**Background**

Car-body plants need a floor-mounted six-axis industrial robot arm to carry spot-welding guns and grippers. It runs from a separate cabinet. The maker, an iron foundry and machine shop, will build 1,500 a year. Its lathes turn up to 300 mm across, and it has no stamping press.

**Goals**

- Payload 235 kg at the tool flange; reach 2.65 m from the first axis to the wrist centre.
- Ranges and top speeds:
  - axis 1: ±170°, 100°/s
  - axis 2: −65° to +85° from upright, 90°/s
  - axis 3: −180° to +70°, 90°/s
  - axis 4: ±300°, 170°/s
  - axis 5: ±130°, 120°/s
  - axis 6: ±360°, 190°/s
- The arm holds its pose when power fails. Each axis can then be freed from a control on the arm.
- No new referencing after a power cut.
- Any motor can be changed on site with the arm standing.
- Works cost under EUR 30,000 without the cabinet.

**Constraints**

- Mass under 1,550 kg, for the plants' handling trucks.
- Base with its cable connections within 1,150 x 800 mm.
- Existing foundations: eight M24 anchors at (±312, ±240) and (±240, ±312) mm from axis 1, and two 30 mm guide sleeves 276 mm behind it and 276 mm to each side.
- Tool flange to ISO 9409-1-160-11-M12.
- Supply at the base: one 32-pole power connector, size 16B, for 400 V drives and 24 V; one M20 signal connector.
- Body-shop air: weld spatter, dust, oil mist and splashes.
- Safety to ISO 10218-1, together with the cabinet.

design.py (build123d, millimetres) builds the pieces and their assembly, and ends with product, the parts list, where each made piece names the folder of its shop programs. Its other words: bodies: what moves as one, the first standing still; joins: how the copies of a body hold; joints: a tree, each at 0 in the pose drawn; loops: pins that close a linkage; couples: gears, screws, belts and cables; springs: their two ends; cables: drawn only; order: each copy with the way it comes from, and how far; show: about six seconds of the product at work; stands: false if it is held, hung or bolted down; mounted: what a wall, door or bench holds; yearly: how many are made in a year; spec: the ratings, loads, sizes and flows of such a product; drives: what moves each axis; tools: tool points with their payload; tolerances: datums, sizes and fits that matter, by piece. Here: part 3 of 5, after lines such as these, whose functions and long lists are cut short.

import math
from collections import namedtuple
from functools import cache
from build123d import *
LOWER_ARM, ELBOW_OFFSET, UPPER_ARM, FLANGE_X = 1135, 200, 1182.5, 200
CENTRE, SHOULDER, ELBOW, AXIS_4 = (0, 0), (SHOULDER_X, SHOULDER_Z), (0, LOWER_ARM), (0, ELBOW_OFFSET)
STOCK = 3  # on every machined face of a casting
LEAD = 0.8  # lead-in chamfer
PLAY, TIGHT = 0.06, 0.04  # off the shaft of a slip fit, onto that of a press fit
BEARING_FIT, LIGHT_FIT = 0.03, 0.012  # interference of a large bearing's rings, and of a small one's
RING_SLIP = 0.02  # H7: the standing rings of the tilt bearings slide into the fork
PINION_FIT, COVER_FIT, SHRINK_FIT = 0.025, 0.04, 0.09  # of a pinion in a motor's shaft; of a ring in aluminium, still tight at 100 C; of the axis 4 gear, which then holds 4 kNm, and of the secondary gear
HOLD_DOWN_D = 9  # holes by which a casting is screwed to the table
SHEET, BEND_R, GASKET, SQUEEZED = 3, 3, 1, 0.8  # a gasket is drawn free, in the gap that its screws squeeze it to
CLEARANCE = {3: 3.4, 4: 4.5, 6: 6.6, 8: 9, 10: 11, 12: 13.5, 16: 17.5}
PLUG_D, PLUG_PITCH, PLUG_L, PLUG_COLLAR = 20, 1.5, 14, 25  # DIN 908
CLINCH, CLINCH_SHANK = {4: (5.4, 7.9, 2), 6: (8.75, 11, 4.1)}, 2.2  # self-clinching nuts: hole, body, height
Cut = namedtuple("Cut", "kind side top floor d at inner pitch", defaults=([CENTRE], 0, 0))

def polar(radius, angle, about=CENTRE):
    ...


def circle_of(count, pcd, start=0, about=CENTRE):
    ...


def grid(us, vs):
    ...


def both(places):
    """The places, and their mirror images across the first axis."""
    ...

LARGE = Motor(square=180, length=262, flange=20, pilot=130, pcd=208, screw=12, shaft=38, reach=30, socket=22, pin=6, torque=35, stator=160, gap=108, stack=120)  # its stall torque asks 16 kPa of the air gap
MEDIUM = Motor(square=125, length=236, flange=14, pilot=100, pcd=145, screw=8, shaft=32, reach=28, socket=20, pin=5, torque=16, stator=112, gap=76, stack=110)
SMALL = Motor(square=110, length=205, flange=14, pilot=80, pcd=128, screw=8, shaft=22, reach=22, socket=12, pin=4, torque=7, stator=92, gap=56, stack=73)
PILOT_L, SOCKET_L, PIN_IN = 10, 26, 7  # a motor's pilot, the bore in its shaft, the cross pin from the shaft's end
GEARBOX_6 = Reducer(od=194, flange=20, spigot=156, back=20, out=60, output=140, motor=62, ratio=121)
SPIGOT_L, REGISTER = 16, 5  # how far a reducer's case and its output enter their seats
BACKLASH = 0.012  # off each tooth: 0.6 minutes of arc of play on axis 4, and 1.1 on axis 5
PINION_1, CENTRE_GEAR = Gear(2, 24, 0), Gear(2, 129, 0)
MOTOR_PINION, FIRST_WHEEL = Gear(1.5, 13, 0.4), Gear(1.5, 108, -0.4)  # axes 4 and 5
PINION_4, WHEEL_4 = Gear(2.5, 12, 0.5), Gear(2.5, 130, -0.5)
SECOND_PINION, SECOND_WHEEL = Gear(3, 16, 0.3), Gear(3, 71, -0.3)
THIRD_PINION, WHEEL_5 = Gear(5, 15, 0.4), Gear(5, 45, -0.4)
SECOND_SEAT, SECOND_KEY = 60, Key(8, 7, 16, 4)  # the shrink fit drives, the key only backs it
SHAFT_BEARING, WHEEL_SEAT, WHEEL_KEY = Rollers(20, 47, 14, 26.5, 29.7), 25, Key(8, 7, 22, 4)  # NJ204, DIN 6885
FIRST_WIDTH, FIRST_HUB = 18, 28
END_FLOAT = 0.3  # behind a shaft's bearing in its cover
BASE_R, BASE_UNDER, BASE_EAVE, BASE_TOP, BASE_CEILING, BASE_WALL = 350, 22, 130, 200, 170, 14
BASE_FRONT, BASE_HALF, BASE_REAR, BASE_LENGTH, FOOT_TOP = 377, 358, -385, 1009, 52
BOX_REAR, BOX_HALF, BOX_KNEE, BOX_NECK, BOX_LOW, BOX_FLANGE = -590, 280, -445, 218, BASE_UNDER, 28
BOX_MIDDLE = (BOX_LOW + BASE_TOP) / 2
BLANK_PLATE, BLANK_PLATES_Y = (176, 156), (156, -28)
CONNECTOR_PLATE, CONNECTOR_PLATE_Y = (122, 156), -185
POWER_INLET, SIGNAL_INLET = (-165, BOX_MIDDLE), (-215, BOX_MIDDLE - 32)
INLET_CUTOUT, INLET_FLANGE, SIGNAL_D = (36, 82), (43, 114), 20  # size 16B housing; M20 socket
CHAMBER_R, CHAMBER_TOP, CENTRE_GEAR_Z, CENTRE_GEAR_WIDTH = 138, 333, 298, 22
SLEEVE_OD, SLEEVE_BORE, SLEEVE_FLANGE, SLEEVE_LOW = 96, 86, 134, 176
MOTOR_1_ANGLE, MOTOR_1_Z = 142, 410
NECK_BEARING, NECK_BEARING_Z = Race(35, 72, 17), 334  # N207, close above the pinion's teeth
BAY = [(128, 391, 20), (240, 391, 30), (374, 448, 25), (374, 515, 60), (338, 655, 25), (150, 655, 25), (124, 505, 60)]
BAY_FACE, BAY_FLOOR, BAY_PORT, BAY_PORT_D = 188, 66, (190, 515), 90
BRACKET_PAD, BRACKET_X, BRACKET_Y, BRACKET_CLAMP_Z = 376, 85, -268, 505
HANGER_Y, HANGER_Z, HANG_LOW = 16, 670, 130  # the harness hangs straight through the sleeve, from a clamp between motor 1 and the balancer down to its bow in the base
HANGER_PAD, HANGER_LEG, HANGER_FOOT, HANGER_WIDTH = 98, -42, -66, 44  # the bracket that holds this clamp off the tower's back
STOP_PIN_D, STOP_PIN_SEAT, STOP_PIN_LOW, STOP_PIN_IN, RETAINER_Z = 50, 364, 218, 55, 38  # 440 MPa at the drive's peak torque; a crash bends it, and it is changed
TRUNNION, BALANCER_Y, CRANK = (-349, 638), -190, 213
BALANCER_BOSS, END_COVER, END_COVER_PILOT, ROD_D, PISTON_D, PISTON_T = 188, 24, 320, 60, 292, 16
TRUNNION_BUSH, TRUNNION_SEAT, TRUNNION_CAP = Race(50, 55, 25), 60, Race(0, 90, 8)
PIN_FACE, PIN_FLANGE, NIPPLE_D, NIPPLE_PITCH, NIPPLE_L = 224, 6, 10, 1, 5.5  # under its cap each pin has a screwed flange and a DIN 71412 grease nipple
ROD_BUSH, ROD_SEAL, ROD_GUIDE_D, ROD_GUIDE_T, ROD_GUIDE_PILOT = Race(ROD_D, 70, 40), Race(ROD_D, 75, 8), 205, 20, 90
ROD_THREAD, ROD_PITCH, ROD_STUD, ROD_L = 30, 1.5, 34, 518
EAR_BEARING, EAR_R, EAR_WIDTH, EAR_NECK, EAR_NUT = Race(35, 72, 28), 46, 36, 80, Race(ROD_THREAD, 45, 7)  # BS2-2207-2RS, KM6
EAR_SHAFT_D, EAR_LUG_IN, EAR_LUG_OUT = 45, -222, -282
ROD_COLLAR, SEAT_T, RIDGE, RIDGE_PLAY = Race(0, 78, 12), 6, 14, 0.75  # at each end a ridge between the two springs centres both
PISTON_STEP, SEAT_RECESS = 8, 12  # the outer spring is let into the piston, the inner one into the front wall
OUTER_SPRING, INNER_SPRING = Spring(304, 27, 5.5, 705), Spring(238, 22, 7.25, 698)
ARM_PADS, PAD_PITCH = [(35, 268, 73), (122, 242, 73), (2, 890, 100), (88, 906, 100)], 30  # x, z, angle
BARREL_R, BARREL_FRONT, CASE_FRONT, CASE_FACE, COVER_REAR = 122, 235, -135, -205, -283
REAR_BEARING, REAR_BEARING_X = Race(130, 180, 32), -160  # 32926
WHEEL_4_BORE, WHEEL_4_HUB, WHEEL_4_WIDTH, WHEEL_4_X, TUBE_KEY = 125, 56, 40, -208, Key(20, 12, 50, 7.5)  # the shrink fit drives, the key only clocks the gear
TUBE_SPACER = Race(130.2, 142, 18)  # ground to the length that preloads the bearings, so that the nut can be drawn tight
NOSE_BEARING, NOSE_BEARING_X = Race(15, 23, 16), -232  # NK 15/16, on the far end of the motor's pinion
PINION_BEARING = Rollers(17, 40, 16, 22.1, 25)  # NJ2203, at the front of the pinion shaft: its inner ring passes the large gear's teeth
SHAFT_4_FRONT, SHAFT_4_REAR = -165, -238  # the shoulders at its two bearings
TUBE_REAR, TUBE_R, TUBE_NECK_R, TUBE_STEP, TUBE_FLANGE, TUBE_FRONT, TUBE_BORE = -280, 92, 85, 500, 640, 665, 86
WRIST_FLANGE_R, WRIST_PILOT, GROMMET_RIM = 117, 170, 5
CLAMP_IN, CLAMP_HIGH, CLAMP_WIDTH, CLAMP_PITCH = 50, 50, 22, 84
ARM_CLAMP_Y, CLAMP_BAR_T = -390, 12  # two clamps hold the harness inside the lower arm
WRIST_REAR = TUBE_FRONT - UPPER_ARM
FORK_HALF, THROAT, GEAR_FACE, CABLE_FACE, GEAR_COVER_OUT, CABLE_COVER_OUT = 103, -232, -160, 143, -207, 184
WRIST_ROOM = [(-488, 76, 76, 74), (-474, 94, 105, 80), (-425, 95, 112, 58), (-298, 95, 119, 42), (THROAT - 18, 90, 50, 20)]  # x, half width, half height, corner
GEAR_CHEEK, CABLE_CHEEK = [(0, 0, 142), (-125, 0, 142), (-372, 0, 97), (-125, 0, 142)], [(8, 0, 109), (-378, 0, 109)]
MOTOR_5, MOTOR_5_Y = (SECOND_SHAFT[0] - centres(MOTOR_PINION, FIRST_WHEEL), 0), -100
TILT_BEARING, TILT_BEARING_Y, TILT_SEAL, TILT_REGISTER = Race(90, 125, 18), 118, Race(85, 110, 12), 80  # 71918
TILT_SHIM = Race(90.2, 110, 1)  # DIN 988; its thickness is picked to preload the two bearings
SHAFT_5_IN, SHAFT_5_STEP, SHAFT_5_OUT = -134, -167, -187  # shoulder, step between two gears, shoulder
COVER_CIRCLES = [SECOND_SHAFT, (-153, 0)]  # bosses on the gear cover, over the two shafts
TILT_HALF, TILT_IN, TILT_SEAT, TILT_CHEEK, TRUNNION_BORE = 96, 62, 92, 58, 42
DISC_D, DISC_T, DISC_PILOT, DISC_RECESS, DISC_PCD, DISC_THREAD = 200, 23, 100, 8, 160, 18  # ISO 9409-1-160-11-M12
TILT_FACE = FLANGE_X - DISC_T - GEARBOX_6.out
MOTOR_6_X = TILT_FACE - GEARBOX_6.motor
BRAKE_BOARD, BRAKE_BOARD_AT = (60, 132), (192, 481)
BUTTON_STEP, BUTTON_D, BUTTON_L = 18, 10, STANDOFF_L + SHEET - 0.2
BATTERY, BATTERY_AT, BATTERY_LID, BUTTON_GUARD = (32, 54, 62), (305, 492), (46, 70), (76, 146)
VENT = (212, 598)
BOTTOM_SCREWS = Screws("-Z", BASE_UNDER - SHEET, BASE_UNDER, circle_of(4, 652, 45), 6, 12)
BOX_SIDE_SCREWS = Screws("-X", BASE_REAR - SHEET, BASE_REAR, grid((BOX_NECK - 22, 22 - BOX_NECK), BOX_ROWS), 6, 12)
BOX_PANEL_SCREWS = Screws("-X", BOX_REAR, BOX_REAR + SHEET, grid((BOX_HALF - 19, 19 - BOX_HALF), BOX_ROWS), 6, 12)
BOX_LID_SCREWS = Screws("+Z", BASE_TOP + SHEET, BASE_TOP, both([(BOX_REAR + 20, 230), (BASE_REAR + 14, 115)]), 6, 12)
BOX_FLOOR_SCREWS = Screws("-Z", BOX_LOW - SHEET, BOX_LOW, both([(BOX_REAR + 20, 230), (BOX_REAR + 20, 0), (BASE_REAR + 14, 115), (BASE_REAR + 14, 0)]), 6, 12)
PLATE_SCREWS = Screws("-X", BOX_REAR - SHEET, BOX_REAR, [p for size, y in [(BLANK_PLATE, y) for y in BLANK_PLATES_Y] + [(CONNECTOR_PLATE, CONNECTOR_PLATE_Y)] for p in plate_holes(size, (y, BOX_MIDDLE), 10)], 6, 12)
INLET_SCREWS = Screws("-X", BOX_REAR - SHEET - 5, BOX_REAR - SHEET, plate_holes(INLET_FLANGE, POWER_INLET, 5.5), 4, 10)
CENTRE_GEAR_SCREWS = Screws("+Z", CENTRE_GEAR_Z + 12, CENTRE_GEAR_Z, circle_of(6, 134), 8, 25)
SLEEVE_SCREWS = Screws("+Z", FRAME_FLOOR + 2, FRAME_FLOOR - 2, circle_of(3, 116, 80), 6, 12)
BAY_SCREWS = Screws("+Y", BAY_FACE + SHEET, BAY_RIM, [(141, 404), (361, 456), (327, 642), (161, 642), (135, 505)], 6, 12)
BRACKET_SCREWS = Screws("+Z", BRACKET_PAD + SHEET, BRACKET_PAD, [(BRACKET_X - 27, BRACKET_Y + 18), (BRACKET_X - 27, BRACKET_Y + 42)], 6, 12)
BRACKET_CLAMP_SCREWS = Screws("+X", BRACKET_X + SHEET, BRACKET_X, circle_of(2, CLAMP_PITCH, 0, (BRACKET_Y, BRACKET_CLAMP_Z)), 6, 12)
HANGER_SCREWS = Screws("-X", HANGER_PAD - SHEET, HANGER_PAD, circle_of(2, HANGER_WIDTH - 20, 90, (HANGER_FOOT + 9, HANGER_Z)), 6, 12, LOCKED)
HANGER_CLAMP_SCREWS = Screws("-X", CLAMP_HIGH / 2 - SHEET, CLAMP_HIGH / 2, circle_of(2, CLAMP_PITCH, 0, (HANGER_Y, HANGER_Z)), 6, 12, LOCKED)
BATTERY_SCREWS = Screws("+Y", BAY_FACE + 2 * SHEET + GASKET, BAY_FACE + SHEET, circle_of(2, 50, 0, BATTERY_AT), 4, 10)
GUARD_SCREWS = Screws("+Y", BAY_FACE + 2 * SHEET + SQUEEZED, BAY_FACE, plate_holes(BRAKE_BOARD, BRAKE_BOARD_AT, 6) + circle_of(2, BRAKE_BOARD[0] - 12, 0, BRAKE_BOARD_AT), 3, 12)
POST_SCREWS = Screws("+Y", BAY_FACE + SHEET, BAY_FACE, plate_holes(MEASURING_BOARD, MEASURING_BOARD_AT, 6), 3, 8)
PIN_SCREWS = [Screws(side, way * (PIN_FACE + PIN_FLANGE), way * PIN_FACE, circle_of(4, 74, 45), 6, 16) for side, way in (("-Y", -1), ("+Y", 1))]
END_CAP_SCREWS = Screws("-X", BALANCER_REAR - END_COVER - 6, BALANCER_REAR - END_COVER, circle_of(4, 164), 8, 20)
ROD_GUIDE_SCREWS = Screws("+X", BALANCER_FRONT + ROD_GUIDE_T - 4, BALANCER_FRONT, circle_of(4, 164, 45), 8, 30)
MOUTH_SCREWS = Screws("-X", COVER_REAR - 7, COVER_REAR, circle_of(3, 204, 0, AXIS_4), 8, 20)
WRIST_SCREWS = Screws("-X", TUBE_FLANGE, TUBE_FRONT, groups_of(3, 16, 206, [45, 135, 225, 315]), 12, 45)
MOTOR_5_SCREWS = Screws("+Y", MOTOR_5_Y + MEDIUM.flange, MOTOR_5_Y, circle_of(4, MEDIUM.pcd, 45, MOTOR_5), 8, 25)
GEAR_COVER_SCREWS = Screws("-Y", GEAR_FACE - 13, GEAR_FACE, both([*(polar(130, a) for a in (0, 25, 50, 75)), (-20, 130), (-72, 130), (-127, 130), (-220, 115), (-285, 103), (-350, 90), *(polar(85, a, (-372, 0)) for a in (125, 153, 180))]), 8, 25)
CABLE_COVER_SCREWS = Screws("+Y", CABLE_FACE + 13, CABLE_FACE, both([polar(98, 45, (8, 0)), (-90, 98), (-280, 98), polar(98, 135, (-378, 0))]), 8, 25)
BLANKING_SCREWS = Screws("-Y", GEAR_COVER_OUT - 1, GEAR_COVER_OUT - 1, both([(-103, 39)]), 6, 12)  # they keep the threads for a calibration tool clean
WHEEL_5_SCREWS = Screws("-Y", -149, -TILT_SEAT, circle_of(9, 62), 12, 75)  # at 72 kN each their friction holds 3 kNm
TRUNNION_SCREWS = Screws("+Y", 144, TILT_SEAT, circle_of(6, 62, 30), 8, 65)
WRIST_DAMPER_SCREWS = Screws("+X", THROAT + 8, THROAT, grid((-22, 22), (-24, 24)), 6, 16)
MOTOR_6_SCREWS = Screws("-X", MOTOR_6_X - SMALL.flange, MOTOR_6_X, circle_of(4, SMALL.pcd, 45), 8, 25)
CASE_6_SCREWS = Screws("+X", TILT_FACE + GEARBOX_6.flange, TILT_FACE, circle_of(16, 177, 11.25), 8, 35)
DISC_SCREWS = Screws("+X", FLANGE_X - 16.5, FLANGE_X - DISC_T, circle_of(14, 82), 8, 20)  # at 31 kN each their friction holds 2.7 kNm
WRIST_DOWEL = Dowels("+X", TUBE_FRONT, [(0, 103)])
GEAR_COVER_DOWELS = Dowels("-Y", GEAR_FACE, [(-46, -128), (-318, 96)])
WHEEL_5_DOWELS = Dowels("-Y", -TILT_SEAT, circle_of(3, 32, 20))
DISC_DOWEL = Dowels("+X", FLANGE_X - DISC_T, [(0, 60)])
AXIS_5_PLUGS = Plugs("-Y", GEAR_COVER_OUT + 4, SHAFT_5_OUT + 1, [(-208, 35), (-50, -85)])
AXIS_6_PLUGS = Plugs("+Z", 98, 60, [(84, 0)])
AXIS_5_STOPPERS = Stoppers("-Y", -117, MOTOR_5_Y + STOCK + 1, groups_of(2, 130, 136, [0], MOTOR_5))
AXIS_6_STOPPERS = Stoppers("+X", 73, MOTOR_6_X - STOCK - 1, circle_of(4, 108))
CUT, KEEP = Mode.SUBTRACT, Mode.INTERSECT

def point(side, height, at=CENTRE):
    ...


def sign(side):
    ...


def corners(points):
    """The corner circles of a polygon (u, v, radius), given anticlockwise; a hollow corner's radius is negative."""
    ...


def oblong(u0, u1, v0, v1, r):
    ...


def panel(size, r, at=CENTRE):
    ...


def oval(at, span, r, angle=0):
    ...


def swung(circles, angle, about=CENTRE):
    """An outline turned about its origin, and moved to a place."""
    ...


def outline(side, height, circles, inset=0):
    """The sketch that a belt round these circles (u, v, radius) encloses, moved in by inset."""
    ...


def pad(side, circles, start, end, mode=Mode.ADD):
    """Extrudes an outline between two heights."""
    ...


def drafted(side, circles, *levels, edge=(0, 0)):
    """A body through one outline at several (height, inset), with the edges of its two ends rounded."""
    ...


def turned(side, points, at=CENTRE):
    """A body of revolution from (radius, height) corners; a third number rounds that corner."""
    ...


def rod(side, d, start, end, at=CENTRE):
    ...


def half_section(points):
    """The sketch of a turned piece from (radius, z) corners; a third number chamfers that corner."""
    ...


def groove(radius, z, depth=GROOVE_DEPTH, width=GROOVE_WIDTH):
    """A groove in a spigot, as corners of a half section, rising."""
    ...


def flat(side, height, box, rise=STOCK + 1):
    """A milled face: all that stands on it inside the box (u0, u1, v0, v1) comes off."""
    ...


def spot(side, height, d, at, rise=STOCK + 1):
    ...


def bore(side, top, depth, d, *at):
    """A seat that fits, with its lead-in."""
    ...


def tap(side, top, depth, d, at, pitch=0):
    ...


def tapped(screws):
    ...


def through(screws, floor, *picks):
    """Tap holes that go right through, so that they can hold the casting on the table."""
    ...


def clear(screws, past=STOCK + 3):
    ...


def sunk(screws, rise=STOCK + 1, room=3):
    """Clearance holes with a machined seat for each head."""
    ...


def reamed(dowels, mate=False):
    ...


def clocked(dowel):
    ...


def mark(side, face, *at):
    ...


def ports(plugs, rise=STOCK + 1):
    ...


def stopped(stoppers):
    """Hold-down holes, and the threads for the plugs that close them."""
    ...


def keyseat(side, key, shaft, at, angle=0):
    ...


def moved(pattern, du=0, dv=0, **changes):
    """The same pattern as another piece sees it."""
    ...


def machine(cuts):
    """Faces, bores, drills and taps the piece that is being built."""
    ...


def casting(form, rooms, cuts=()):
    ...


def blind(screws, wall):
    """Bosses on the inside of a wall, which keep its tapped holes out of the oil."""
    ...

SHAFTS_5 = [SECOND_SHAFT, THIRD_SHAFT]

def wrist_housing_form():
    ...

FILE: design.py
@cache
def wrist_housing_rooms():
    with BuildPart() as gears:
        add(drafted("Y", GEAR_CHEEK, (GEAR_FACE - 15, 22), (AXIS_5_STOPPERS.face, 24), edge=(0, 6)))
        add([*(rod("Y", 70, SHAFT_5_IN - STOCK, -110, at) for at in SHAFTS_5), rod("Y", 152, -TILT_BEARING_Y - TILT_BEARING.width - 1, -110)], mode=CUT)
    with BuildPart() as cables:
        add(drafted("Y", CABLE_CHEEK, (CABLE_FACE + 15, 19), (114, 20), edge=(0, 2)))
        add(rod("Y", 150, 110, TILT_BEARING_Y + TILT_BEARING.width + 1), mode=CUT)
    motor = turned("Y", [(0, -130), (MEDIUM.pilot / 2 - STOCK, -130), (MEDIUM.pilot / 2 - STOCK, MOTOR_5_Y + STOCK), (86.5, MOTOR_5_Y + STOCK), (87.5, 130), (0, 130)], MOTOR_5)
    neck = rod("X", 144, WRIST_REAR - 20, -470)
    front = Solid.make_loft([outline("X", x, oblong(-wide, wide, -high, high, corner)).outer_wire() for x, wide, high, corner in WRIST_ROOM], True)
    trunnions = [rod("Y", TILT_SEAL.od - 2 * STOCK, way * 90, way * 150) for way in (1, -1)]
    way = drafted("Y", oval((-444, 0), 30, 22, 90), (40, 0), (130, 0))
    return [gears.part - blind(MOTOR_5_SCREWS, AXIS_5_STOPPERS.face), cables.part, motor, neck, front, way, *trunnions]


WRIST_HOLDS = [stopped(AXIS_5_STOPPERS)[0], through(GEAR_COVER_SCREWS, -98, 3, 4, 9, 10), through(WRIST_DAMPER_SCREWS, THROAT - 22)]
WRIST_HOUSING_CUTS = [
    flat("-Y", GEAR_FACE, (-490, 160, -160, 160)), flat("+Y", CABLE_FACE, (-505, 140, -130, 130)),
    *(cut for side in ("-Y", "+Y") for cut in (
        spot(side, sign(side) * (TILT_BEARING_Y + 16), 156, [CENTRE]), bore(side, sign(side) * (TILT_BEARING_Y + 16), 16, TILT_BEARING.od + RING_SLIP), bore(side, sign(side) * TILT_BEARING_Y, 17, TILT_SEAL.od))),
    spot("-Y", SHAFT_5_IN, 74, SHAFTS_5), bore("-Y", SHAFT_5_IN, SHAFT_BEARING.width, SHAFT_BEARING.od - LIGHT_FIT, *SHAFTS_5), spot("-Y", SHAFT_5_IN + SHAFT_BEARING.width + 2, 38, SHAFTS_5),
    tapped(GEAR_COVER_SCREWS), reamed(GEAR_COVER_DOWELS), tapped(CABLE_COVER_SCREWS),
    Cut("well", "+Y", MOTOR_5_Y + STOCK + 1, MOTOR_5_Y, 168, [MOTOR_5]), bore("+Y", MOTOR_5_Y, 26, MEDIUM.pilot, MOTOR_5), tapped(MOTOR_5_SCREWS),
    flat("-X", WRIST_REAR - REGISTER, (-135, 135, -135, 135)), Cut("pocket", "-X", WRIST_REAR - REGISTER, WRIST_REAR, 260, inner=WRIST_PILOT - 3 * PLAY),
    tapped(WRIST_SCREWS._replace(seat=TUBE_FLANGE - UPPER_ARM, face=WRIST_REAR)), clocked(WRIST_DOWEL._replace(face=WRIST_REAR)),
    tapped(WRIST_DAMPER_SCREWS), stopped(AXIS_5_STOPPERS)[1], *WRIST_HOLDS, mark("+X", 116, (FORK_HALF + 13, 0)),
]


def make_wrist_housing():
    return casting(wrist_housing_form(), wrist_housing_rooms(), WRIST_HOUSING_CUTS)

GEAR_COVER_FACE, CABLE_COVER_FACE = GEAR_FACE - SQUEEZED, CABLE_FACE + SQUEEZED


@cache
def gear_cover_form():
    crown = [(8, 0, 78), (-125, 0, 70), (-372, 0, 52), (-125, 0, 70)]
    with BuildPart() as form:
        loft([outline("Y", GEAR_COVER_FACE + STOCK, GEAR_CHEEK), outline("Y", -176, GEAR_CHEEK, 1), outline("Y", -192, GEAR_CHEEK, 18), outline("Y", GEAR_COVER_OUT + 2, crown)], ruled=True)
        for at, r in ((CENTRE, 68), *zip(COVER_CIRCLES, (28, 42)), *((at, 11) for at in BLANKING_SCREWS.at)):
            add(turned("Y", [(0, -200), (r + 3, -200), (r, GEAR_COVER_OUT - 1), (0, GEAR_COVER_OUT - 1)], at))
        add([turned("Y", [(0, -192), (21, -192), (18, GEAR_COVER_OUT + 1), (0, GEAR_COVER_OUT + 1)], at) for at in AXIS_5_PLUGS.at])
    return form.part


@cache
def gear_cover_rooms():
    with BuildPart() as room:
        add(drafted("Y", GEAR_CHEEK, (GEAR_COVER_FACE + 5, 23), (SHAFT_5_OUT, 25), (-196, 68)))
        add([turned("Y", [(0, SHAFT_5_OUT + STOCK), (33, SHAFT_5_OUT + STOCK), (35, -200), (0, -200)], at) for at in SHAFTS_5], mode=CUT)
        add([turned("Y", [(0, SHAFT_5_OUT - 1), (17, SHAFT_5_OUT - 1), (19, -200), (0, -200)], at) for at in AXIS_5_PLUGS.at], mode=CUT)
        add([turned("Y", [(0, SHAFT_5_OUT - 0.5), (7, SHAFT_5_OUT - 0.5), (9, -200), (0, -200)], at) for at in BLANKING_SCREWS.at], mode=CUT)
        add([turned("Y", [(0, SHAFT_5_OUT + 5), (20, SHAFT_5_OUT + 5), (19, SHAFT_5_OUT - SHAFT_BEARING.width - 1), (0, SHAFT_5_OUT - SHAFT_BEARING.width - 1)], at) for at in SHAFTS_5])
    return [room.part]


GEAR_COVER_CUTS = [
    flat("+Y", GEAR_COVER_FACE, (-490, 160, -160, 160)), spot("+Y", SHAFT_5_OUT, 72, SHAFTS_5), bore("+Y", SHAFT_5_OUT, SHAFT_BEARING.width + END_FLOAT, SHAFT_BEARING.od - COVER_FIT, *SHAFTS_5),
    reamed(GEAR_COVER_DOWELS, True), *sunk(GEAR_COVER_SCREWS, 26), *ports(AXIS_5_PLUGS), tapped(BLANKING_SCREWS),
    mark("-Y", GEAR_COVER_OUT - 1, COVER_CIRCLES[1], *(p for at in COVER_CIRCLES for p in circle_of(2, 38, 0, at))),
]


def make_wrist_gear_cover():
    return casting(gear_cover_form(), gear_cover_rooms(), GEAR_COVER_CUTS)


@cache
def cable_cover_form():
    with BuildPart() as form:
        add(drafted("Y", CABLE_CHEEK, (CABLE_COVER_FACE - STOCK, 0), (156, 1), (174, 18), (CABLE_COVER_OUT, 40)))
        add(drafted("Y", corners([(-440, -64, 60), (-62, -64, 6), (-62, 64, 6), (-440, 64, 60)]), (CABLE_COVER_OUT - 3, 3), (CABLE_COVER_OUT + 1, 0)), mode=CUT)  # sunk panel
    return form.part


@cache
def cable_cover_rooms():
    return [drafted("Y", CABLE_CHEEK, (CABLE_COVER_FACE - 5, 23), (168, 25), (175, 42))]


CABLE_COVER_CUTS = [flat("-Y", CABLE_COVER_FACE, (-505, 140, -130, 130)), *sunk(CABLE_COVER_SCREWS, 26),
                    spot("+Y", CABLE_COVER_OUT - 5, 22, both([(-107, 34)])), mark("+Y", CABLE_COVER_OUT - 3, *both([(-80, 41)]))]


def make_wrist_cable_cover():
    return casting(cable_cover_form(), cable_cover_rooms(), CABLE_COVER_CUTS)


@cache
def tilt_housing_form():
    radius, wide = GEARBOX_6.od / 2, TILT_HALF + STOCK
    with BuildPart() as form:
        pad("Y", [(0, 0, TILT_CHEEK), (80, -60, 14), (80, 60, 14)], -TILT_HALF + 2, TILT_HALF - 2)
        add(turned("X", [(0, -70), (radius + 18, -70), (radius + 18, 20), (radius - 1, 75), (radius - 1, 100), (0, 100)]), mode=KEEP)
        add(turned("X", [(0, MOTOR_6_X - STOCK), (radius - 3, MOTOR_6_X - STOCK, 1), (radius, 68, 8), (radius, TILT_FACE + STOCK), (0, TILT_FACE + STOCK)]))
        add([rod("Y", 2 * TILT_CHEEK - 6, -wide, wide), rod("Z", PLUG_COLLAR + 4, 80, AXIS_6_PLUGS.face + STOCK, AXIS_6_PLUGS.at[0])])
        pad("Z", oblong(-90, MOTOR_6_X - STOCK, -TILT_IN, TILT_IN, 3), -110, 110, CUT)
    return form.part


@cache
def tilt_housing_rooms():
    seat_r, hole, wall = GEARBOX_6.spigot / 2 - STOCK, SMALL.pilot / 2 - STOCK, AXIS_6_STOPPERS.face
    return [turned("X", [(0, 40), (hole, 40), (hole, wall), (seat_r - 1, wall, 4), (seat_r, TILT_FACE + 15), (0, TILT_FACE + 15)]) - blind(MOTOR_6_SCREWS, wall)]


TILT_HOLDS = [stopped(AXIS_6_STOPPERS)[0], through(CASE_6_SCREWS, 50, 3, 4, 11, 12), *(Cut("drill", side, sign(side) * TILT_HALF, sign(side) * (TILT_IN - 2), HOLD_DOWN_D, both([(44, 52)])) for side in ("+Y", "-Y"))]
TILT_HOUSING_CUTS = [
    flat("+X", TILT_FACE, (-110, 110, -110, 110)), bore("+X", TILT_FACE, SPIGOT_L + 6, GEARBOX_6.spigot), tapped(CASE_6_SCREWS), stopped(AXIS_6_STOPPERS)[1],
    flat("-X", MOTOR_6_X, (-59, 59, -62, 62)), bore("-X", MOTOR_6_X, 20, SMALL.pilot), tapped(MOTOR_6_SCREWS),
    *(cut for side in ("-Y", "+Y") for cut in (spot(side, sign(side) * TILT_HALF, 116, [CENTRE]), bore(side, sign(side) * TILT_HALF, TILT_HALF - TILT_SEAT, TILT_REGISTER))),
    tapped(WHEEL_5_SCREWS), reamed(WHEEL_5_DOWELS), tapped(TRUNNION_SCREWS), Cut("spot", "+Y", TILT_SEAT, TILT_IN - 2, TRUNNION_BORE), *TILT_HOLDS,
    spot("+Z", AXIS_6_PLUGS.face, PLUG_COLLAR + 9, AXIS_6_PLUGS.at), *ports(AXIS_6_PLUGS)[1:], *(mark(side, GEARBOX_6.od / 2, (TILT_FACE - 4, 0)) for side in ("+Y", "+Z")),
]


def make_tilt_housing():
    return casting(tilt_housing_form(), tilt_housing_rooms(), TILT_HOUSING_CUTS)


# ---------------------------------------------------------------- turned pieces: half sections as (radius, z, chamfer)

SLEEVE_L = SLEEVE_SCREWS.face - SLEEVE_LOW
SLEEVE_R, SLEEVE_RINGS = (SLEEVE_OD - PLAY) / 2, (-50, -7)  # one O-ring lies in the gearbox, one in the frame
CABLE_SLEEVE = [(SLEEVE_BORE / 2, -SLEEVE_L, 1.5), (SLEEVE_R, -SLEEVE_L, 1.5), *(p for z in SLEEVE_RINGS for p in groove(SLEEVE_R, z)), (SLEEVE_R, 0), (SLEEVE_FLANGE / 2, 0), (SLEEVE_FLANGE / 2, 4, LEAD), (SLEEVE_BORE / 2, 4, 3)]
STOP_PIN_L = STOP_PIN_SEAT - STOP_PIN_LOW
STOP_PIN_R = (STOP_PIN_D - PLAY) / 2
STOP_PIN_GROOVE = groove(STOP_PIN_R, RETAINER_Z, 3, 12)  # for the retaining screw
STOP_PIN_RING = groove(21, 12 - STOP_PIN_L, 1.5, 4)
STOP_PIN = [(0, -STOP_PIN_L), (21, -STOP_PIN_L, 2), *STOP_PIN_RING, (21, -96), (26, -78), (26, -6), (STOP_PIN_R, 0), *STOP_PIN_GROOVE, (STOP_PIN_R, STOP_PIN_IN, LEAD), (0, STOP_PIN_IN)]
STUD_R, RELIEF_R, RELIEF = ROD_THREAD / 2, ROD_THREAD / 2 - 1.2, 4
ROD_R, ROD_REAR = (ROD_D - PLAY) / 2, -PISTON_T - ROD_COLLAR.width
BALANCER_ROD = [(0, ROD_REAR), (ROD_COLLAR.od / 2, ROD_REAR, 1.5), (ROD_COLLAR.od / 2, -PISTON_T), (ROD_R, -PISTON_T), (ROD_R, ROD_L, 2),
                (RELIEF_R, ROD_L), (RELIEF_R, ROD_L + RELIEF), (STUD_R, ROD_L + RELIEF), (STUD_R, ROD_L + ROD_STUD, 1.5), (0, ROD_L + ROD_STUD)]
RIDGE_OUT, RIDGE_IN = OUTER_SPRING.outer / 2 - OUTER_SPRING.wire - RIDGE_PLAY, INNER_SPRING.outer / 2 + RIDGE_PLAY
PISTON = [(ROD_D / 2, -PISTON_T, LEAD), (PISTON_D / 2, -PISTON_T, 2), (PISTON_D / 2, -PISTON_STEP, 1), (RIDGE_OUT, -PISTON_STEP), (RIDGE_OUT, RIDGE, 1.5), (RIDGE_IN, RIDGE, 1.5), (RIDGE_IN, 0), (ROD_D / 2, 0, LEAD)]  # the springs keep it on the rod's collar
SPRING_SEAT = [(ROD_GUIDE_PILOT / 2 + 0.1, 0, LEAD), (RIDGE_OUT, 0, 1), (RIDGE_OUT, SEAT_RECESS + RIDGE, 1.5), (RIDGE_IN, SEAT_RECESS + RIDGE, 1.5), (RIDGE_IN, SEAT_T), (ROD_GUIDE_PILOT / 2 + 0.1, SEAT_T, LEAD)]
ROD_GUIDE_IN, ROD_SEAL_Z = -120, ROD_GUIDE_T - ROD_SEAL.width
ROD_BUSHES_Z = (ROD_GUIDE_IN, ROD_SEAL_Z - ROD_BUSH.width)  # the room between them is packed with grease
ROD_GUIDE = [(ROD_BUSH.od / 2, ROD_GUIDE_IN, LEAD), ((ROD_GUIDE_PILOT - PLAY) / 2, ROD_GUIDE_IN, 3), ((ROD_GUIDE_PILOT - PLAY) / 2, 0), (ROD_GUIDE_D / 2, 0), (ROD_GUIDE_D / 2, ROD_GUIDE_T, 4),
             (ROD_SEAL.od / 2, ROD_GUIDE_T, LEAD), (ROD_SEAL.od / 2, ROD_SEAL_Z), (ROD_BUSH.od / 2, ROD_SEAL_Z, LEAD), (ROD_BUSH.od / 2, ROD_BUSHES_Z[1]), (33, ROD_BUSHES_Z[1]),
             (33, ROD_GUIDE_IN + ROD_BUSH.width), (ROD_BUSH.od / 2, ROD_GUIDE_IN + ROD_BUSH.width)]
BALANCER_CAP = [(0, 0), (95, 0), (95, 6, 1), (70, 6), (38, 14), (36, 16), (0, 16)]
TRUNNION_R, TRUNNION_SEAT_R, PIN_FLANGE_R = (TRUNNION_BUSH.bore - PLAY) / 2, (TRUNNION_SEAT - PLAY / 2) / 2, TRUNNION_CAP.od / 2 - 1
PIN_SHOULDER, PIN_END = BALANCER_BOSS + 0.2 - PIN_FACE, BALANCER_BOSS + 1 - TRUNNION_BUSH.width - PIN_FACE
TRUNNION_PIN = [(0, PIN_END), (TRUNNION_R, PIN_END, LEAD), (TRUNNION_R, PIN_SHOULDER), (TRUNNION_SEAT_R, PIN_SHOULDER, LEAD), (TRUNNION_SEAT_R, 0), (PIN_FLANGE_R, 0), (PIN_FLANGE_R, PIN_FLANGE, LEAD), (0, PIN_FLANGE)]
EAR_SEAT = BALANCER_Y - EAR_BEARING.width / 2 - EAR_LUG_OUT
EAR_END, EAR_JOURNAL_R = EAR_SEAT + EAR_BEARING.width, (EAR_BEARING.bore + LIGHT_FIT) / 2
EAR_SHAFT = [(0, -8), (28, -8, 1.5), (28, 0), ((EAR_SHAFT_D + 1.5 * TIGHT) / 2, 0), ((EAR_SHAFT_D + 1.5 * TIGHT) / 2, EAR_SEAT, LEAD), (EAR_JOURNAL_R, EAR_SEAT), (EAR_JOURNAL_R, EAR_END - RELIEF, LEAD),
             (RELIEF_R, EAR_END - RELIEF), (RELIEF_R, EAR_END), (STUD_R, EAR_END), (STUD_R, EAR_END + 11, 1.5), (0, EAR_END + 11)]
BEARING_SPACER = [(TUBE_SPACER.bore / 2, 0, 0.5), (TUBE_SPACER.od / 2, 0, 0.5), (TUBE_SPACER.od / 2, TUBE_SPACER.width, 0.5), (TUBE_SPACER.bore / 2, TUBE_SPACER.width, 0.5)]
HUB_R, HUB_L = (TILT_BEARING.bore + BEARING_FIT) / 2, TILT_BEARING_Y + TILT_BEARING.width - TILT_SEAT
NOSE_R, TRACK_R, TRACK_END = (TILT_REGISTER + LIGHT_FIT) / 2, TILT_SEAL.bore / 2, TILT_BEARING_Y - 1 - TILT_SEAT
HUB_NOSE = [(NOSE_R, 0, LEAD), (NOSE_R, 4.5), (TRACK_R, 11), (TRACK_R, TRACK_END), (HUB_R, TRACK_END, LEAD)]  # a long cone opens the seal's lip, and the track passes the bearing untouched
CABLE_TRUNNION = [(TRUNNION_BORE / 2, 0, 1), *HUB_NOSE, (HUB_R, HUB_L + TILT_SHIM.width), (HUB_R + 5, HUB_L + TILT_SHIM.width), (HUB_R + 5, HUB_L + 8, 1), (TRUNNION_BORE / 2, HUB_L + 8, 3)]
DISC_REGISTER = 2
TOOL_DISC = [(0, 0), (GEARBOX_6.output / 2, 0), (GEARBOX_6.output / 2, -DISC_REGISTER, 0.5), (DISC_D / 2, -DISC_REGISTER, 1), (DISC_D / 2, DISC_T, 1), (DISC_PILOT / 2, DISC_T, LEAD), (DISC_PILOT / 2, DISC_T - DISC_RECESS), (0, DISC_T - DISC_RECESS)]


def on_axis(pattern, face=0):
    """A pattern of screws as a turned piece has it, with its joint face at that z."""
    mirrored = pattern.side in ("-X", "+Y", "-Z")
    return pattern._replace(side="+Z", seat=face + abs(pattern.seat - pattern.face), face=face, at=[(u, -v if mirrored else v) for u, v in pattern.at])


CABLE_SLEEVE_CUTS = [clear(on_axis(SLEEVE_SCREWS), 1)]
ROD_GUIDE_CUTS = sunk(on_axis(ROD_GUIDE_SCREWS))
TRUNNION_PIN_CUTS = [clear(on_axis(PIN_SCREWS[0]), 1), Cut("drill", "+Z", PIN_FLANGE, PIN_END - 1, 6), tap("+Z", PIN_FLANGE, 15, NIPPLE_D, [CENTRE], NIPPLE_PITCH)]  # the nipple's thread also takes a puller
EAR_SHAFT_CUTS = [tap("-Z", EAR_SHAFT[0][1], 28, 16, [CENTRE])]  # for a puller
BALANCER_CAP_CUTS = [clear(on_axis(END_CAP_SCREWS), 1)]
CABLE_MOUTH_CUTS = [flat("-Z", 0, (-130, 130, -130, 130)), clear(on_axis(moved(MOUTH_SCREWS, 0, -ELBOW_OFFSET)), 1)]
CABLE_TRUNNION_CUTS = [clear(on_axis(TRUNNION_SCREWS), 1)]
TOOL_HOLES = circle_of(12, DISC_PCD, 90)
TOOL_DISC_CUTS = [*sunk(on_axis(DISC_SCREWS), 9, 2), tap("+Z", DISC_T, DISC_THREAD, 12, TOOL_HOLES[1:]), Cut("drill", "+Z", DISC_T, -DISC_REGISTER - 0.5, 10.2, TOOL_HOLES[1:]),
                  Cut("ream", "+Z", DISC_T, DISC_T - 15, 12, TOOL_HOLES[:1]), clocked(DISC_DOWEL._replace(side="+Z", face=0)), mark("+Y", DISC_D / 2, (0, 3))]


def revolved(section, cuts=()):
    with BuildPart() as piece:
        revolve(half_section(section), Axis.Z)
        machine(cuts)
    return piece.part


def make_cable_sleeve():
    return revolved(CABLE_SLEEVE, CABLE_SLEEVE_CUTS)


def make_stop_pin():
    return revolved(STOP_PIN)


def make_balancer_rod():
    return revolved(BALANCER_ROD)


def make_piston():
    return revolved(PISTON)


def make_spring_seat():
    return revolved(SPRING_SEAT)


def make_rod_guide():
    return revolved(ROD_GUIDE, ROD_GUIDE_CUTS)


def make_balancer_cap():
    return revolved(BALANCER_CAP, BALANCER_CAP_CUTS)


def make_trunnion_pin():
    return revolved(TRUNNION_PIN, TRUNNION_PIN_CUTS)


def make_ear_shaft():
    return revolved(EAR_SHAFT, EAR_SHAFT_CUTS)


def make_bearing_spacer():
    return revolved(BEARING_SPACER)


@cache
def cable_mouth_form():
    """A rounded ring with three ears."""
    throat, ear = TUBE_BORE / 2 + 1, MOUTH_SCREWS.face - MOUTH_SCREWS.seat
    with BuildPart() as form:
        add(turned("Z", [(throat, -STOCK), (90, -STOCK), (89, 11, 2), (throat + 1, 11, 7)]))
        add([drafted("Z", swung(corners([(72, -42, 3), (121, 0, 11), (72, 42, 3)]), angle), (-STOCK, 0), (ear, 0.5)) for angle in (0, 120, 240)])
    return form.part


def make_cable_mouth():
    return casting(cable_mouth_form(), [], CABLE_MOUTH_CUTS)


def make_cable_trunnion():
    return revolved(CABLE_TRUNNION, CABLE_TRUNNION_CUTS)


def make_tool_disc():
    return revolved(TOOL_DISC, TOOL_DISC_CUTS)


@cache
def link_ear_form():
    wide = EAR_WIDTH / 2 + 2
    with BuildPart() as form:
        add(drafted("Y", [(0, 0, EAR_R), (-42, 0, 26)], (-wide, 1), (0, 0), (wide, 1), edge=(3, 3)))
        add(turned("X", [(0, -EAR_NECK - STOCK), (28, -EAR_NECK - 2), (28, -54, 8), (17, -40), (0, -40)]))
    return form.part


@cache
def link_ear_rooms():
    return [rod("Y", 62, -30, 30)]


LINK_EAR_CUTS = [
    flat("+Y", EAR_WIDTH / 2, (-42, 55, -55, 55), 14), bore("+Y", EAR_WIDTH / 2, (EAR_WIDTH + EAR_BEARING.width) / 2, EAR_BEARING.od - BEARING_FIT), flat("-Y", -EAR_WIDTH / 2, (-42, 55, -55, 55)),
    flat("-X", -EAR_NECK, (-40, 40, -40, 40)), tap("-X", -EAR_NECK, ROD_STUD + 2, ROD_THREAD, [CENTRE], ROD_PITCH),
]


def make_link_ear():
    return casting(link_ear_form(), link_ear_rooms(), LINK_EAR_CUTS)


# ---------------------------------------------------------------- gears: blank, teeth, and where the teeth lie

Wheel = namedtuple("Wheel", "section gear start end")
JOURNAL_R = (SHAFT_BEARING.bore + LIGHT_FIT) / 2


def tip(gear):
    return gear.module * (gear.teeth / 2 + 1 + gear.shift)


def relieved(gear):
    """The radius beside the teeth that leaves room for the hob."""
    return tip(gear) - 2.5 * gear.module


def arcs_through(spots):
    return [Edge.make_three_point_arc(*spots[k:k + 3]) for k in range(0, len(spots) - 1, 2)]


def tooth_outline(gear, z):
    """Involute teeth of 20 degrees, the first on the x axis."""
    pressure, pitch_r = math.radians(20), gear.module * gear.teeth / 2
    base, root, top = pitch_r * math.cos(pressure), tip(gear) - 2.25 * gear.module, tip(gear) + 0.05
    half = (math.pi / 2 + 2 * gear.shift * math.tan(pressure) - BACKLASH / gear.module) / gear.teeth + math.tan(pressure) - pressure
    shares, blend = ((0, 0.4, 1), 0) if gear.module < 4 else ((0, 0.16, 0.4, 0.68, 1), gear.module * (0.4 - gear.shift / 8))  # a coarse flank is two arcs, and the hob rounds its root
    radii = [max(base, root + blend) + (top - max(base, root + blend)) * k for k in shares]
    flank = [(r, math.degrees(half - math.tan(math.acos(base / r)) + math.acos(base / r))) for r in radii]
    edges, step, foot = [], 360 / gear.teeth, flank[0][1] + math.degrees(blend / root)
    for k in range(gear.teeth):
        rising, falling = ([(*polar(r, k * step + way * a), z) for r, a in flank] for way in (-1, 1))
        feet = [(*polar(root, a), z) for a in (k * step - foot, k * step + foot, (k + 1) * step - foot)]
        edges += [*arcs_through(rising), Edge.make_line(rising[-1], falling[-1]), *arcs_through(falling[::-1]), Edge.make_line(*feet[1:])]
        if blend:
            edges += [Edge.make_tangent_arc(at, (way * at[1], -way * at[0], 0), side[0]) for at, side, way in zip(feet, (rising, falling), (-1, 1))]
        elif base > root:
            edges += [Edge.make_line(feet[0], rising[0]), Edge.make_line(falling[0], feet[1])]
    return Wire(edges)


def toothed(wheel, cuts=(), keyway=None):
    with BuildPart() as piece:
        revolve(half_section(wheel.section), Axis.Z)
        machine(cuts)
        if keyway:
            key, bore_d = keyway
            with Locations((bore_d / 2 + key.height - key.depth + 0.3, 0)):
                Box(bore_d / 2, key.width, 200, align=(Align.MAX, Align.CENTER, Align.CENTER), mode=CUT)
        gaps = Face(Wire.make_circle(tip(wheel.gear) + 2, Plane.XY.offset(wheel.start)), [tooth_outline(wheel.gear, wheel.start)])
        extrude(gaps, wheel.end - wheel.start, dir=(0, 0, 1), mode=CUT, clean=False)
    return piece.part


def motor_pinion(motor, gear, near, far, neck=(), nose=()):
    """A pinion whose shank is shrunk into the motor's shaft. near and far count from the motor's flange;
    neck and nose are the corners between teeth and shank, and beyond the teeth."""
    shank, bottom = (motor.socket + PINION_FIT) / 2, SOCKET_L - motor.reach
    line = [*nose, (tip(gear), -far, LEAD), (tip(gear), -near), (relieved(gear), -near), *neck]
    return Wheel([(0, line[0][1]), *line, (shank, line[-1][1]), (shank, bottom, LEAD), (0, bottom)], gear, -far, -near)


def pinion_shaft(gear, start, end, steps, first=SHAFT_BEARING):
    """Two journals, and between their shoulders the steps as (radius, end)."""
    foot, journal, line, z = (first.bore + LIGHT_FIT) / 2, JOURNAL_R, [], 0
    for radius, until in steps:
        line += [(radius, z), (radius, until)]
        z = until
    return Wheel([(0, -first.width), (foot, -first.width, LEAD), (foot, 0), *line, (journal, z), (journal, z + SHAFT_BEARING.width, LEAD), (0, z + SHAFT_BEARING.width)], gear, start, end)


SPAN_4, SPAN_5, STEP_5 = SHAFT_4_FRONT - SHAFT_4_REAR, SHAFT_5_IN - SHAFT_5_OUT, SHAFT_5_IN - SHAFT_5_STEP
SEAT_R, SECOND_SEAT_R = (WHEEL_SEAT + TIGHT) / 2, (SECOND_SEAT + SHRINK_FIT) / 2
NECK_R, NECK_Z, NEEDLE_R, NEEDLE_END = (NECK_BEARING.bore + PINION_FIT) / 2, NECK_BEARING_Z - MOTOR_1_Z, (NOSE_BEARING.bore - PLAY / 2) / 2, NOSE_BEARING_X - NOSE_BEARING.width + 0.5 - CASE_FRONT
AXIS_1_PINION = motor_pinion(LARGE, PINION_1, MOTOR_1_Z - CENTRE_GEAR_Z - CENTRE_GEAR_WIDTH - 2, MOTOR_1_Z - CENTRE_GEAR_Z + 2,
                             [(relieved(PINION_1), NECK_Z), (NECK_R, NECK_Z), (NECK_R, NECK_Z + NECK_BEARING.width), (16, NECK_Z + NECK_BEARING.width + 4), (16, -LARGE.reach)])
AXIS_4_PINION = motor_pinion(MEDIUM, MOTOR_PINION, 74, 94, [(relieved(MOTOR_PINION), -60), (12.5, -60), (12.5, -MEDIUM.reach)], [(NEEDLE_R, NEEDLE_END, LEAD), (NEEDLE_R, -94)])
AXIS_5_PINION = motor_pinion(MEDIUM, MOTOR_PINION, 43, 63, [(relieved(MOTOR_PINION), -29)])
CENTRE_WHEEL = Wheel([(60, 0, LEAD), (tip(CENTRE_GEAR), 0), (tip(CENTRE_GEAR), CENTRE_GEAR_WIDTH), (116, CENTRE_GEAR_WIDTH), (112, 12), (60, 12)], CENTRE_GEAR, 0, CENTRE_GEAR_WIDTH)
PRIMARY_WHEEL = Wheel([(WHEEL_SEAT / 2, 0, LEAD), (tip(FIRST_WHEEL), 0), (tip(FIRST_WHEEL), FIRST_WIDTH), (24, FIRST_WIDTH), (24, FIRST_HUB, 5.5), (WHEEL_SEAT / 2, FIRST_HUB)], FIRST_WHEEL, 0, FIRST_WIDTH)
AXIS_4_SHAFT = pinion_shaft(PINION_4, 3, SPAN_4 - FIRST_HUB, [(WHEEL_SEAT / 2, 3), (tip(PINION_4), SPAN_4 - FIRST_HUB), (SEAT_R, SPAN_4)], PINION_BEARING)
WHEEL_4_END = REAR_BEARING_X - WHEEL_4_X
WHEEL_4_START = WHEEL_4_END - WHEEL_4_WIDTH
WEB_4 = (WHEEL_4_START + 12, WHEEL_4_END - 12)
AXIS_4_WHEEL = Wheel([(WHEEL_4_BORE / 2, 0, LEAD), (76, 0), (78, WEB_4[0]), (145, WEB_4[0]), (146, WHEEL_4_START), (tip(WHEEL_4), WHEEL_4_START), (tip(WHEEL_4), WHEEL_4_END),
                      (146, WHEEL_4_END), (145, WEB_4[1]), (78.2, WEB_4[1]), (76, WHEEL_4_HUB), (WHEEL_4_BORE / 2, WHEEL_4_HUB)], WHEEL_4, WHEEL_4_START, WHEEL_4_END)
SECOND_PINION_SHAFT = pinion_shaft(SECOND_PINION, FIRST_HUB, SPAN_5 - 2, [(SEAT_R, FIRST_HUB), (tip(SECOND_PINION), SPAN_5 - 2), (WHEEL_SEAT / 2, SPAN_5)])
THIRD_PINION_SHAFT = pinion_shaft(THIRD_PINION, 2, STEP_5, [(WHEEL_SEAT / 2, 2), (tip(THIRD_PINION), STEP_5), (SECOND_SEAT_R, STEP_5 + FIRST_WIDTH), (WHEEL_SEAT / 2, SPAN_5)])
SECONDARY_WHEEL = Wheel([(SECOND_SEAT / 2, 0, LEAD), (tip(SECOND_WHEEL), 0), (tip(SECOND_WHEEL), FIRST_WIDTH), (SECOND_SEAT / 2, FIRST_WIDTH)], SECOND_WHEEL, 0, FIRST_WIDTH)
WHEEL_5_START, WHEEL_5_END, WHEEL_5_RECESS = HUB_L + 1, -SHAFT_5_STEP - 1 - TILT_SEAT, -WHEEL_5_SCREWS.seat - TILT_SEAT
AXIS_5_WHEEL = Wheel([(0, 0), *HUB_NOSE, (HUB_R, HUB_L), (HUB_R + 5, HUB_L), (HUB_R + 5, WHEEL_5_START), (tip(WHEEL_5), WHEEL_5_START), (tip(WHEEL_5), WHEEL_5_END), (42, WHEEL_5_END, LEAD), (42, WHEEL_5_RECESS), (0, WHEEL_5_RECESS)], WHEEL_5, WHEEL_5_START, WHEEL_5_END)
AXIS_4_WHEEL_CUTS = [Cut("drill", "+Z", WEB_4[1], WEB_4[0] - 1, HOLD_DOWN_D, circle_of(6, 224, 30))]
CENTRE_WHEEL_CUTS = [clear(on_axis(CENTRE_GEAR_SCREWS), 1)]
AXIS_5_WHEEL_CUTS = [clear(on_axis(WHEEL_5_SCREWS), 0.3), reamed(WHEEL_5_DOWELS._replace(side="+Z", face=0), True)]
KEY_4_Z, KEY_5_Z, SECOND_KEY_Z = SPAN_4 - FIRST_HUB / 2, FIRST_HUB / 2, STEP_5 + FIRST_WIDTH / 2
THIRD_PINION_SHAFT_CUTS = [keyseat("+X", SECOND_KEY, SECOND_SEAT, (0, SECOND_KEY_Z), 90)]


def cross_hole(motor):
    return [Cut("drill", "+X", motor.shaft / 2 + 1, -motor.shaft / 2 - 1, motor.pin, [(0, PIN_IN - motor.reach)])]


def make_axis_1_pinion():
    return toothed(AXIS_1_PINION, cross_hole(LARGE))


def make_axis_4_pinion():
    return toothed(AXIS_4_PINION, cross_hole(MEDIUM))


def make_axis_5_pinion():
    return toothed(AXIS_5_PINION, cross_hole(MEDIUM))


def make_centre_gear():
    return toothed(CENTRE_WHEEL, CENTRE_WHEEL_CUTS)


def make_primary_gear():
    return toothed(PRIMARY_WHEEL, keyway=(WHEEL_KEY, WHEEL_SEAT))


def make_axis_4_pinion_shaft():
    return toothed(AXIS_4_SHAFT, [keyseat("+X", WHEEL_KEY, WHEEL_SEAT, (0, KEY_4_Z), 90)])

def make_axis_4_gear():
    return toothed(AXIS_4_WHEEL, AXIS_4_WHEEL_CUTS, keyway=(TUBE_KEY, WHEEL_4_BORE))


def make_second_pinion_shaft():
    return toothed(SECOND_PINION_SHAFT, [keyseat("+X", WHEEL_KEY, WHEEL_SEAT, (0, KEY_5_Z), 90)])


def make_third_pinion_shaft():
    return toothed(THIRD_PINION_SHAFT, THIRD_PINION_SHAFT_CUTS)


def make_secondary_gear():
    return toothed(SECONDARY_WHEEL, keyway=(SECOND_KEY, SECOND_SEAT))


def make_axis_5_gear():
    return toothed(AXIS_5_WHEEL, AXIS_5_WHEEL_CUTS)


# ---------------------------------------------------------------- sheet metal and gaskets

Fold = namedtuple("Fold", "side path start end")  # the path runs along the middle of the sheet
MID, BOX_NOTCH = SHEET / 2, BOX_FLANGE + 6
BOX_SIDE = Fold("Z", [(BASE_REAR - MID, BOX_NECK - 36), (BASE_REAR - MID, BOX_NECK), (BOX_KNEE, BOX_HALF - MID), (BOX_REAR + 3 * MID, BOX_HALF - MID), (BOX_REAR + 3 * MID, BOX_HALF - BOX_NOTCH + 0.3)], BOX_LOW, BASE_TOP)
BOX_PANEL = Fold("Y", [(BOX_REAR + BOX_FLANGE + 4, BASE_TOP - MID), (BOX_REAR + MID, BASE_TOP - MID), (BOX_REAR + MID, BOX_LOW + MID), (BOX_REAR + BOX_FLANGE + 4, BOX_LOW + MID)], -BOX_HALF, BOX_HALF)
CLAMP_END, CLAMP_LEG = CLAMP_PITCH / 2 + 11, CLAMP_IN / 2 + MID
CABLE_CLAMP = Fold("Y", [(-CLAMP_END, MID), (-CLAMP_LEG, MID), (-CLAMP_LEG, CLAMP_HIGH + MID), (CLAMP_LEG, CLAMP_HIGH + MID), (CLAMP_LEG, MID), (CLAMP_END, MID)], -CLAMP_WIDTH / 2, CLAMP_WIDTH / 2)
CABLE_BRACKET = Fold("Y", [(BRACKET_X - 44, BRACKET_PAD + MID), (BRACKET_X - MID, BRACKET_PAD + MID), (BRACKET_X - MID, BRACKET_CLAMP_Z + 14)], BRACKET_Y - CLAMP_END, BRACKET_Y + CLAMP_END)
HARNESS_HANGER = Fold("Z", [(HANGER_PAD - MID, HANGER_FOOT), (HANGER_PAD - MID, HANGER_LEG), (HANGER_CLAMP_SCREWS.face + MID, HANGER_LEG), (HANGER_CLAMP_SCREWS.face + MID, HANGER_Y + CLAMP_END + 3)],
                      HANGER_Z - HANGER_WIDTH / 2, HANGER_Z + HANGER_WIDTH / 2)


def fold(strip):
    """Adds a strip that is bent along its path."""
    spots = [point(strip.side, strip.start, at) for at in strip.path]
    normals = [(b - a).normalized().cross(point(strip.side, 1)) for a, b in zip(spots, spots[1:])]
    mitres = [(a + b) * (MID / (1 + a.dot(b))) for a, b in zip(normals[:1] + normals, normals + normals[-1:])]
    section = Face(Wire.make_polygon([p + m for p, m in zip(spots, mitres)] + [p - m for p, m in zip(spots, mitres)][::-1]))
    for before, corner, mitre in zip(spots, spots[1:-1], mitres[1:]):
        for way in (mitre, -mitre):
            section = section.fillet_2d(BEND_R + SHEET * (way.dot(corner - before) > 0), [section.vertices().sort_by_distance(corner + way)[0]])
    extrude(section, strip.end - strip.start, dir=point(strip.side, 1))


def passing(screws):
    return Cut("spot", screws.side, screws.seat, screws.face, CLEARANCE[screws.d], screws.at)


def clinched(screws):
    """Holes for self-clinching nuts."""
    return Cut("spot", screws.side, screws.face, screws.face - sign(screws.side) * SHEET, CLINCH[screws.d][0], screws.at)


def make_box_side():
    with BuildPart() as side:
        fold(BOX_SIDE)
        machine([passing(BOX_SIDE_SCREWS), clinched(BOX_PANEL_SCREWS)])
    return side.part


def make_box_panel():
    with BuildPart() as rear:
        fold(BOX_PANEL)
        for at in grid((BOX_HALF, -BOX_HALF), (BOX_LOW, BASE_TOP)):
            pad("X", panel((2 * BOX_NOTCH, 22), 2, at), BOX_REAR - 1, BOX_KNEE, CUT)  # room for the sides' flanges
        for y in BLANK_PLATES_Y:
            pad("X", panel((BLANK_PLATE[0] - 40, BLANK_PLATE[1] - 40), 8, (y, BOX_MIDDLE)), BOX_REAR, BOX_REAR + SHEET, CUT)
        pad("X", panel((CONNECTOR_PLATE[0] - 24, CONNECTOR_PLATE[1] - 38), 4, (CONNECTOR_PLATE_Y, BOX_MIDDLE)), BOX_REAR, BOX_REAR + SHEET, CUT)
        machine([passing(BOX_PANEL_SCREWS), clinched(PLATE_SCREWS), clinched(BOX_LID_SCREWS), clinched(BOX_FLOOR_SCREWS)])
    return rear.part


def make_box_lid():
    half = [(BASE_FRONT - BASE_LENGTH, 258, 6), (BOX_REAR, BOX_HALF + 2, 6), (BOX_KNEE, BOX_HALF + 2, 6), (BASE_REAR + 30, 190, 6)]
    with BuildPart() as lid:
        pad("Z", corners([(x, -y, r) for x, y, r in half] + half[::-1]), BASE_TOP, BASE_TOP + SHEET)
        machine([passing(BOX_LID_SCREWS)])
    return lid.part


def make_box_floor():
    half = [(BOX_REAR, BOX_HALF, 6), (BOX_KNEE, BOX_HALF, 6), (BASE_REAR + 26, 192, 6)]
    with BuildPart() as floor:
        pad("Z", corners([(x, -y, r) for x, y, r in half] + half[::-1]), BOX_LOW - SHEET, BOX_LOW)
        machine([passing(BOX_FLOOR_SCREWS)])
    return floor.part


def make_bottom_plate():
    with BuildPart() as plate:
        pad("Z", [(*CENTRE, BASE_R - 6)], BASE_UNDER - SHEET, BASE_UNDER)
        machine([passing(BOTTOM_SCREWS)])
    return plate.part


def make_blank_plate():
    with BuildPart() as plate:
        pad("X", panel(BLANK_PLATE, 10, (BLANK_PLATES_Y[0], BOX_MIDDLE)), BOX_REAR - SHEET, BOX_REAR)
        machine([passing(PLATE_SCREWS)])
    return plate.part


def make_connector_plate():
    with BuildPart() as plate:
        pad("X", panel(CONNECTOR_PLATE, 10, (CONNECTOR_PLATE_Y, BOX_MIDDLE)), BOX_REAR - SHEET, BOX_REAR)
        pad("X", panel(INLET_CUTOUT, 2, POWER_INLET), BOX_REAR - SHEET, BOX_REAR, CUT)
        pad("X", [(*SIGNAL_INLET, SIGNAL_D / 2 + 0.2)], BOX_REAR - SHEET, BOX_REAR, CUT)
        machine([passing(PLATE_SCREWS), clinched(INLET_SCREWS)])
    return plate.part


def make_board_cover():
    with BuildPart() as cover:
        pad("Y", corners(BAY), BAY_FACE, BAY_FACE + SHEET)
        pad("Y", panel((22, 6 * BUTTON_STEP + 4), 6, BRAKE_BOARD_AT), BAY_FACE, BAY_FACE + SHEET, CUT)
        pad("Y", panel((BATTERY[0] + 1, BATTERY[1] + 1), 3, BATTERY_AT), BAY_FACE, BAY_FACE + SHEET, CUT)
        machine([passing(BAY_SCREWS), passing(GUARD_SCREWS), passing(POST_SCREWS), clinched(BATTERY_SCREWS), Cut("spot", "+Y", BAY_FACE + SHEET, BAY_FACE, SIGNAL_D + 0.4, [VENT])])
    return cover.part


def make_button_guard():
    """The buttons lie at the bottom of its slot, where only a fingertip reaches them."""
    with BuildPart() as guard:
        pad("Y", panel(BUTTON_GUARD, 14, BRAKE_BOARD_AT), GUARD_SCREWS.seat - SHEET, GUARD_SCREWS.seat)
        pad("Y", oval(BRAKE_BOARD_AT, 5 * BUTTON_STEP, 9, 90), BAY_FACE, GUARD_SCREWS.seat, CUT)
        machine([passing(GUARD_SCREWS)])
    return guard.part


def make_button_membrane():
    with BuildPart() as membrane:
        pad("Y", panel(BUTTON_GUARD, 14, BRAKE_BOARD_AT), BAY_FACE + SHEET, BAY_FACE + SHEET + GASKET)
        machine([passing(GUARD_SCREWS)])
    return membrane.part


def eared(side, at, start, end):
    """Adds the outline of the battery's lid."""
    pad(side, panel(BATTERY_LID, 4, at), start, end)
    pad(side, oval(at, math.dist(*BATTERY_SCREWS.at), 7), start, end)


def make_battery_lid():
    with BuildPart() as lid:
        eared("Y", BATTERY_AT, BATTERY_SCREWS.seat - SHEET, BATTERY_SCREWS.seat)
        machine([passing(BATTERY_SCREWS)])
    return lid.part


def make_cable_clamp():
    with BuildPart() as clamp:
        fold(CABLE_CLAMP)
        machine([Cut("spot", "+Z", SHEET, 0, CLEARANCE[6], circle_of(2, CLAMP_PITCH))])
    return clamp.part


CLAMP_BAR = (2 * CLAMP_END, 25, CLAMP_BAR_T)
CLAMP_BAR_CUTS = [tap("+Z", CLAMP_BAR_T / 2, CLAMP_BAR_T + 3, d, circle_of(2, pitch)) for d, pitch in ((6, CLAMP_PITCH), (8, PAD_PITCH))]


def make_clamp_bar():
    with BuildPart() as bar:
        Box(*CLAMP_BAR)
        machine(CLAMP_BAR_CUTS)
    return bar.part


def make_cable_bracket():
    with BuildPart() as bracket:
        fold(CABLE_BRACKET)
        machine([passing(BRACKET_SCREWS), clinched(BRACKET_CLAMP_SCREWS)])
    return bracket.part


def make_harness_hanger():
    with BuildPart() as hanger:
        fold(HARNESS_HANGER)
        machine([passing(HANGER_SCREWS), clinched(HANGER_CLAMP_SCREWS)])
    return hanger.part


def gasket(circles, width, screws, dowels=()):
    with BuildPart() as seal:
        extrude(outline(screws.side, screws.face, circles, 0.5) - outline(screws.side, screws.face, circles, width), GASKET, dir=point(screws.side, sign(screws.side)))
        machine([passing(screws._replace(at=[*screws.at, *dowels]))])
    return seal.part
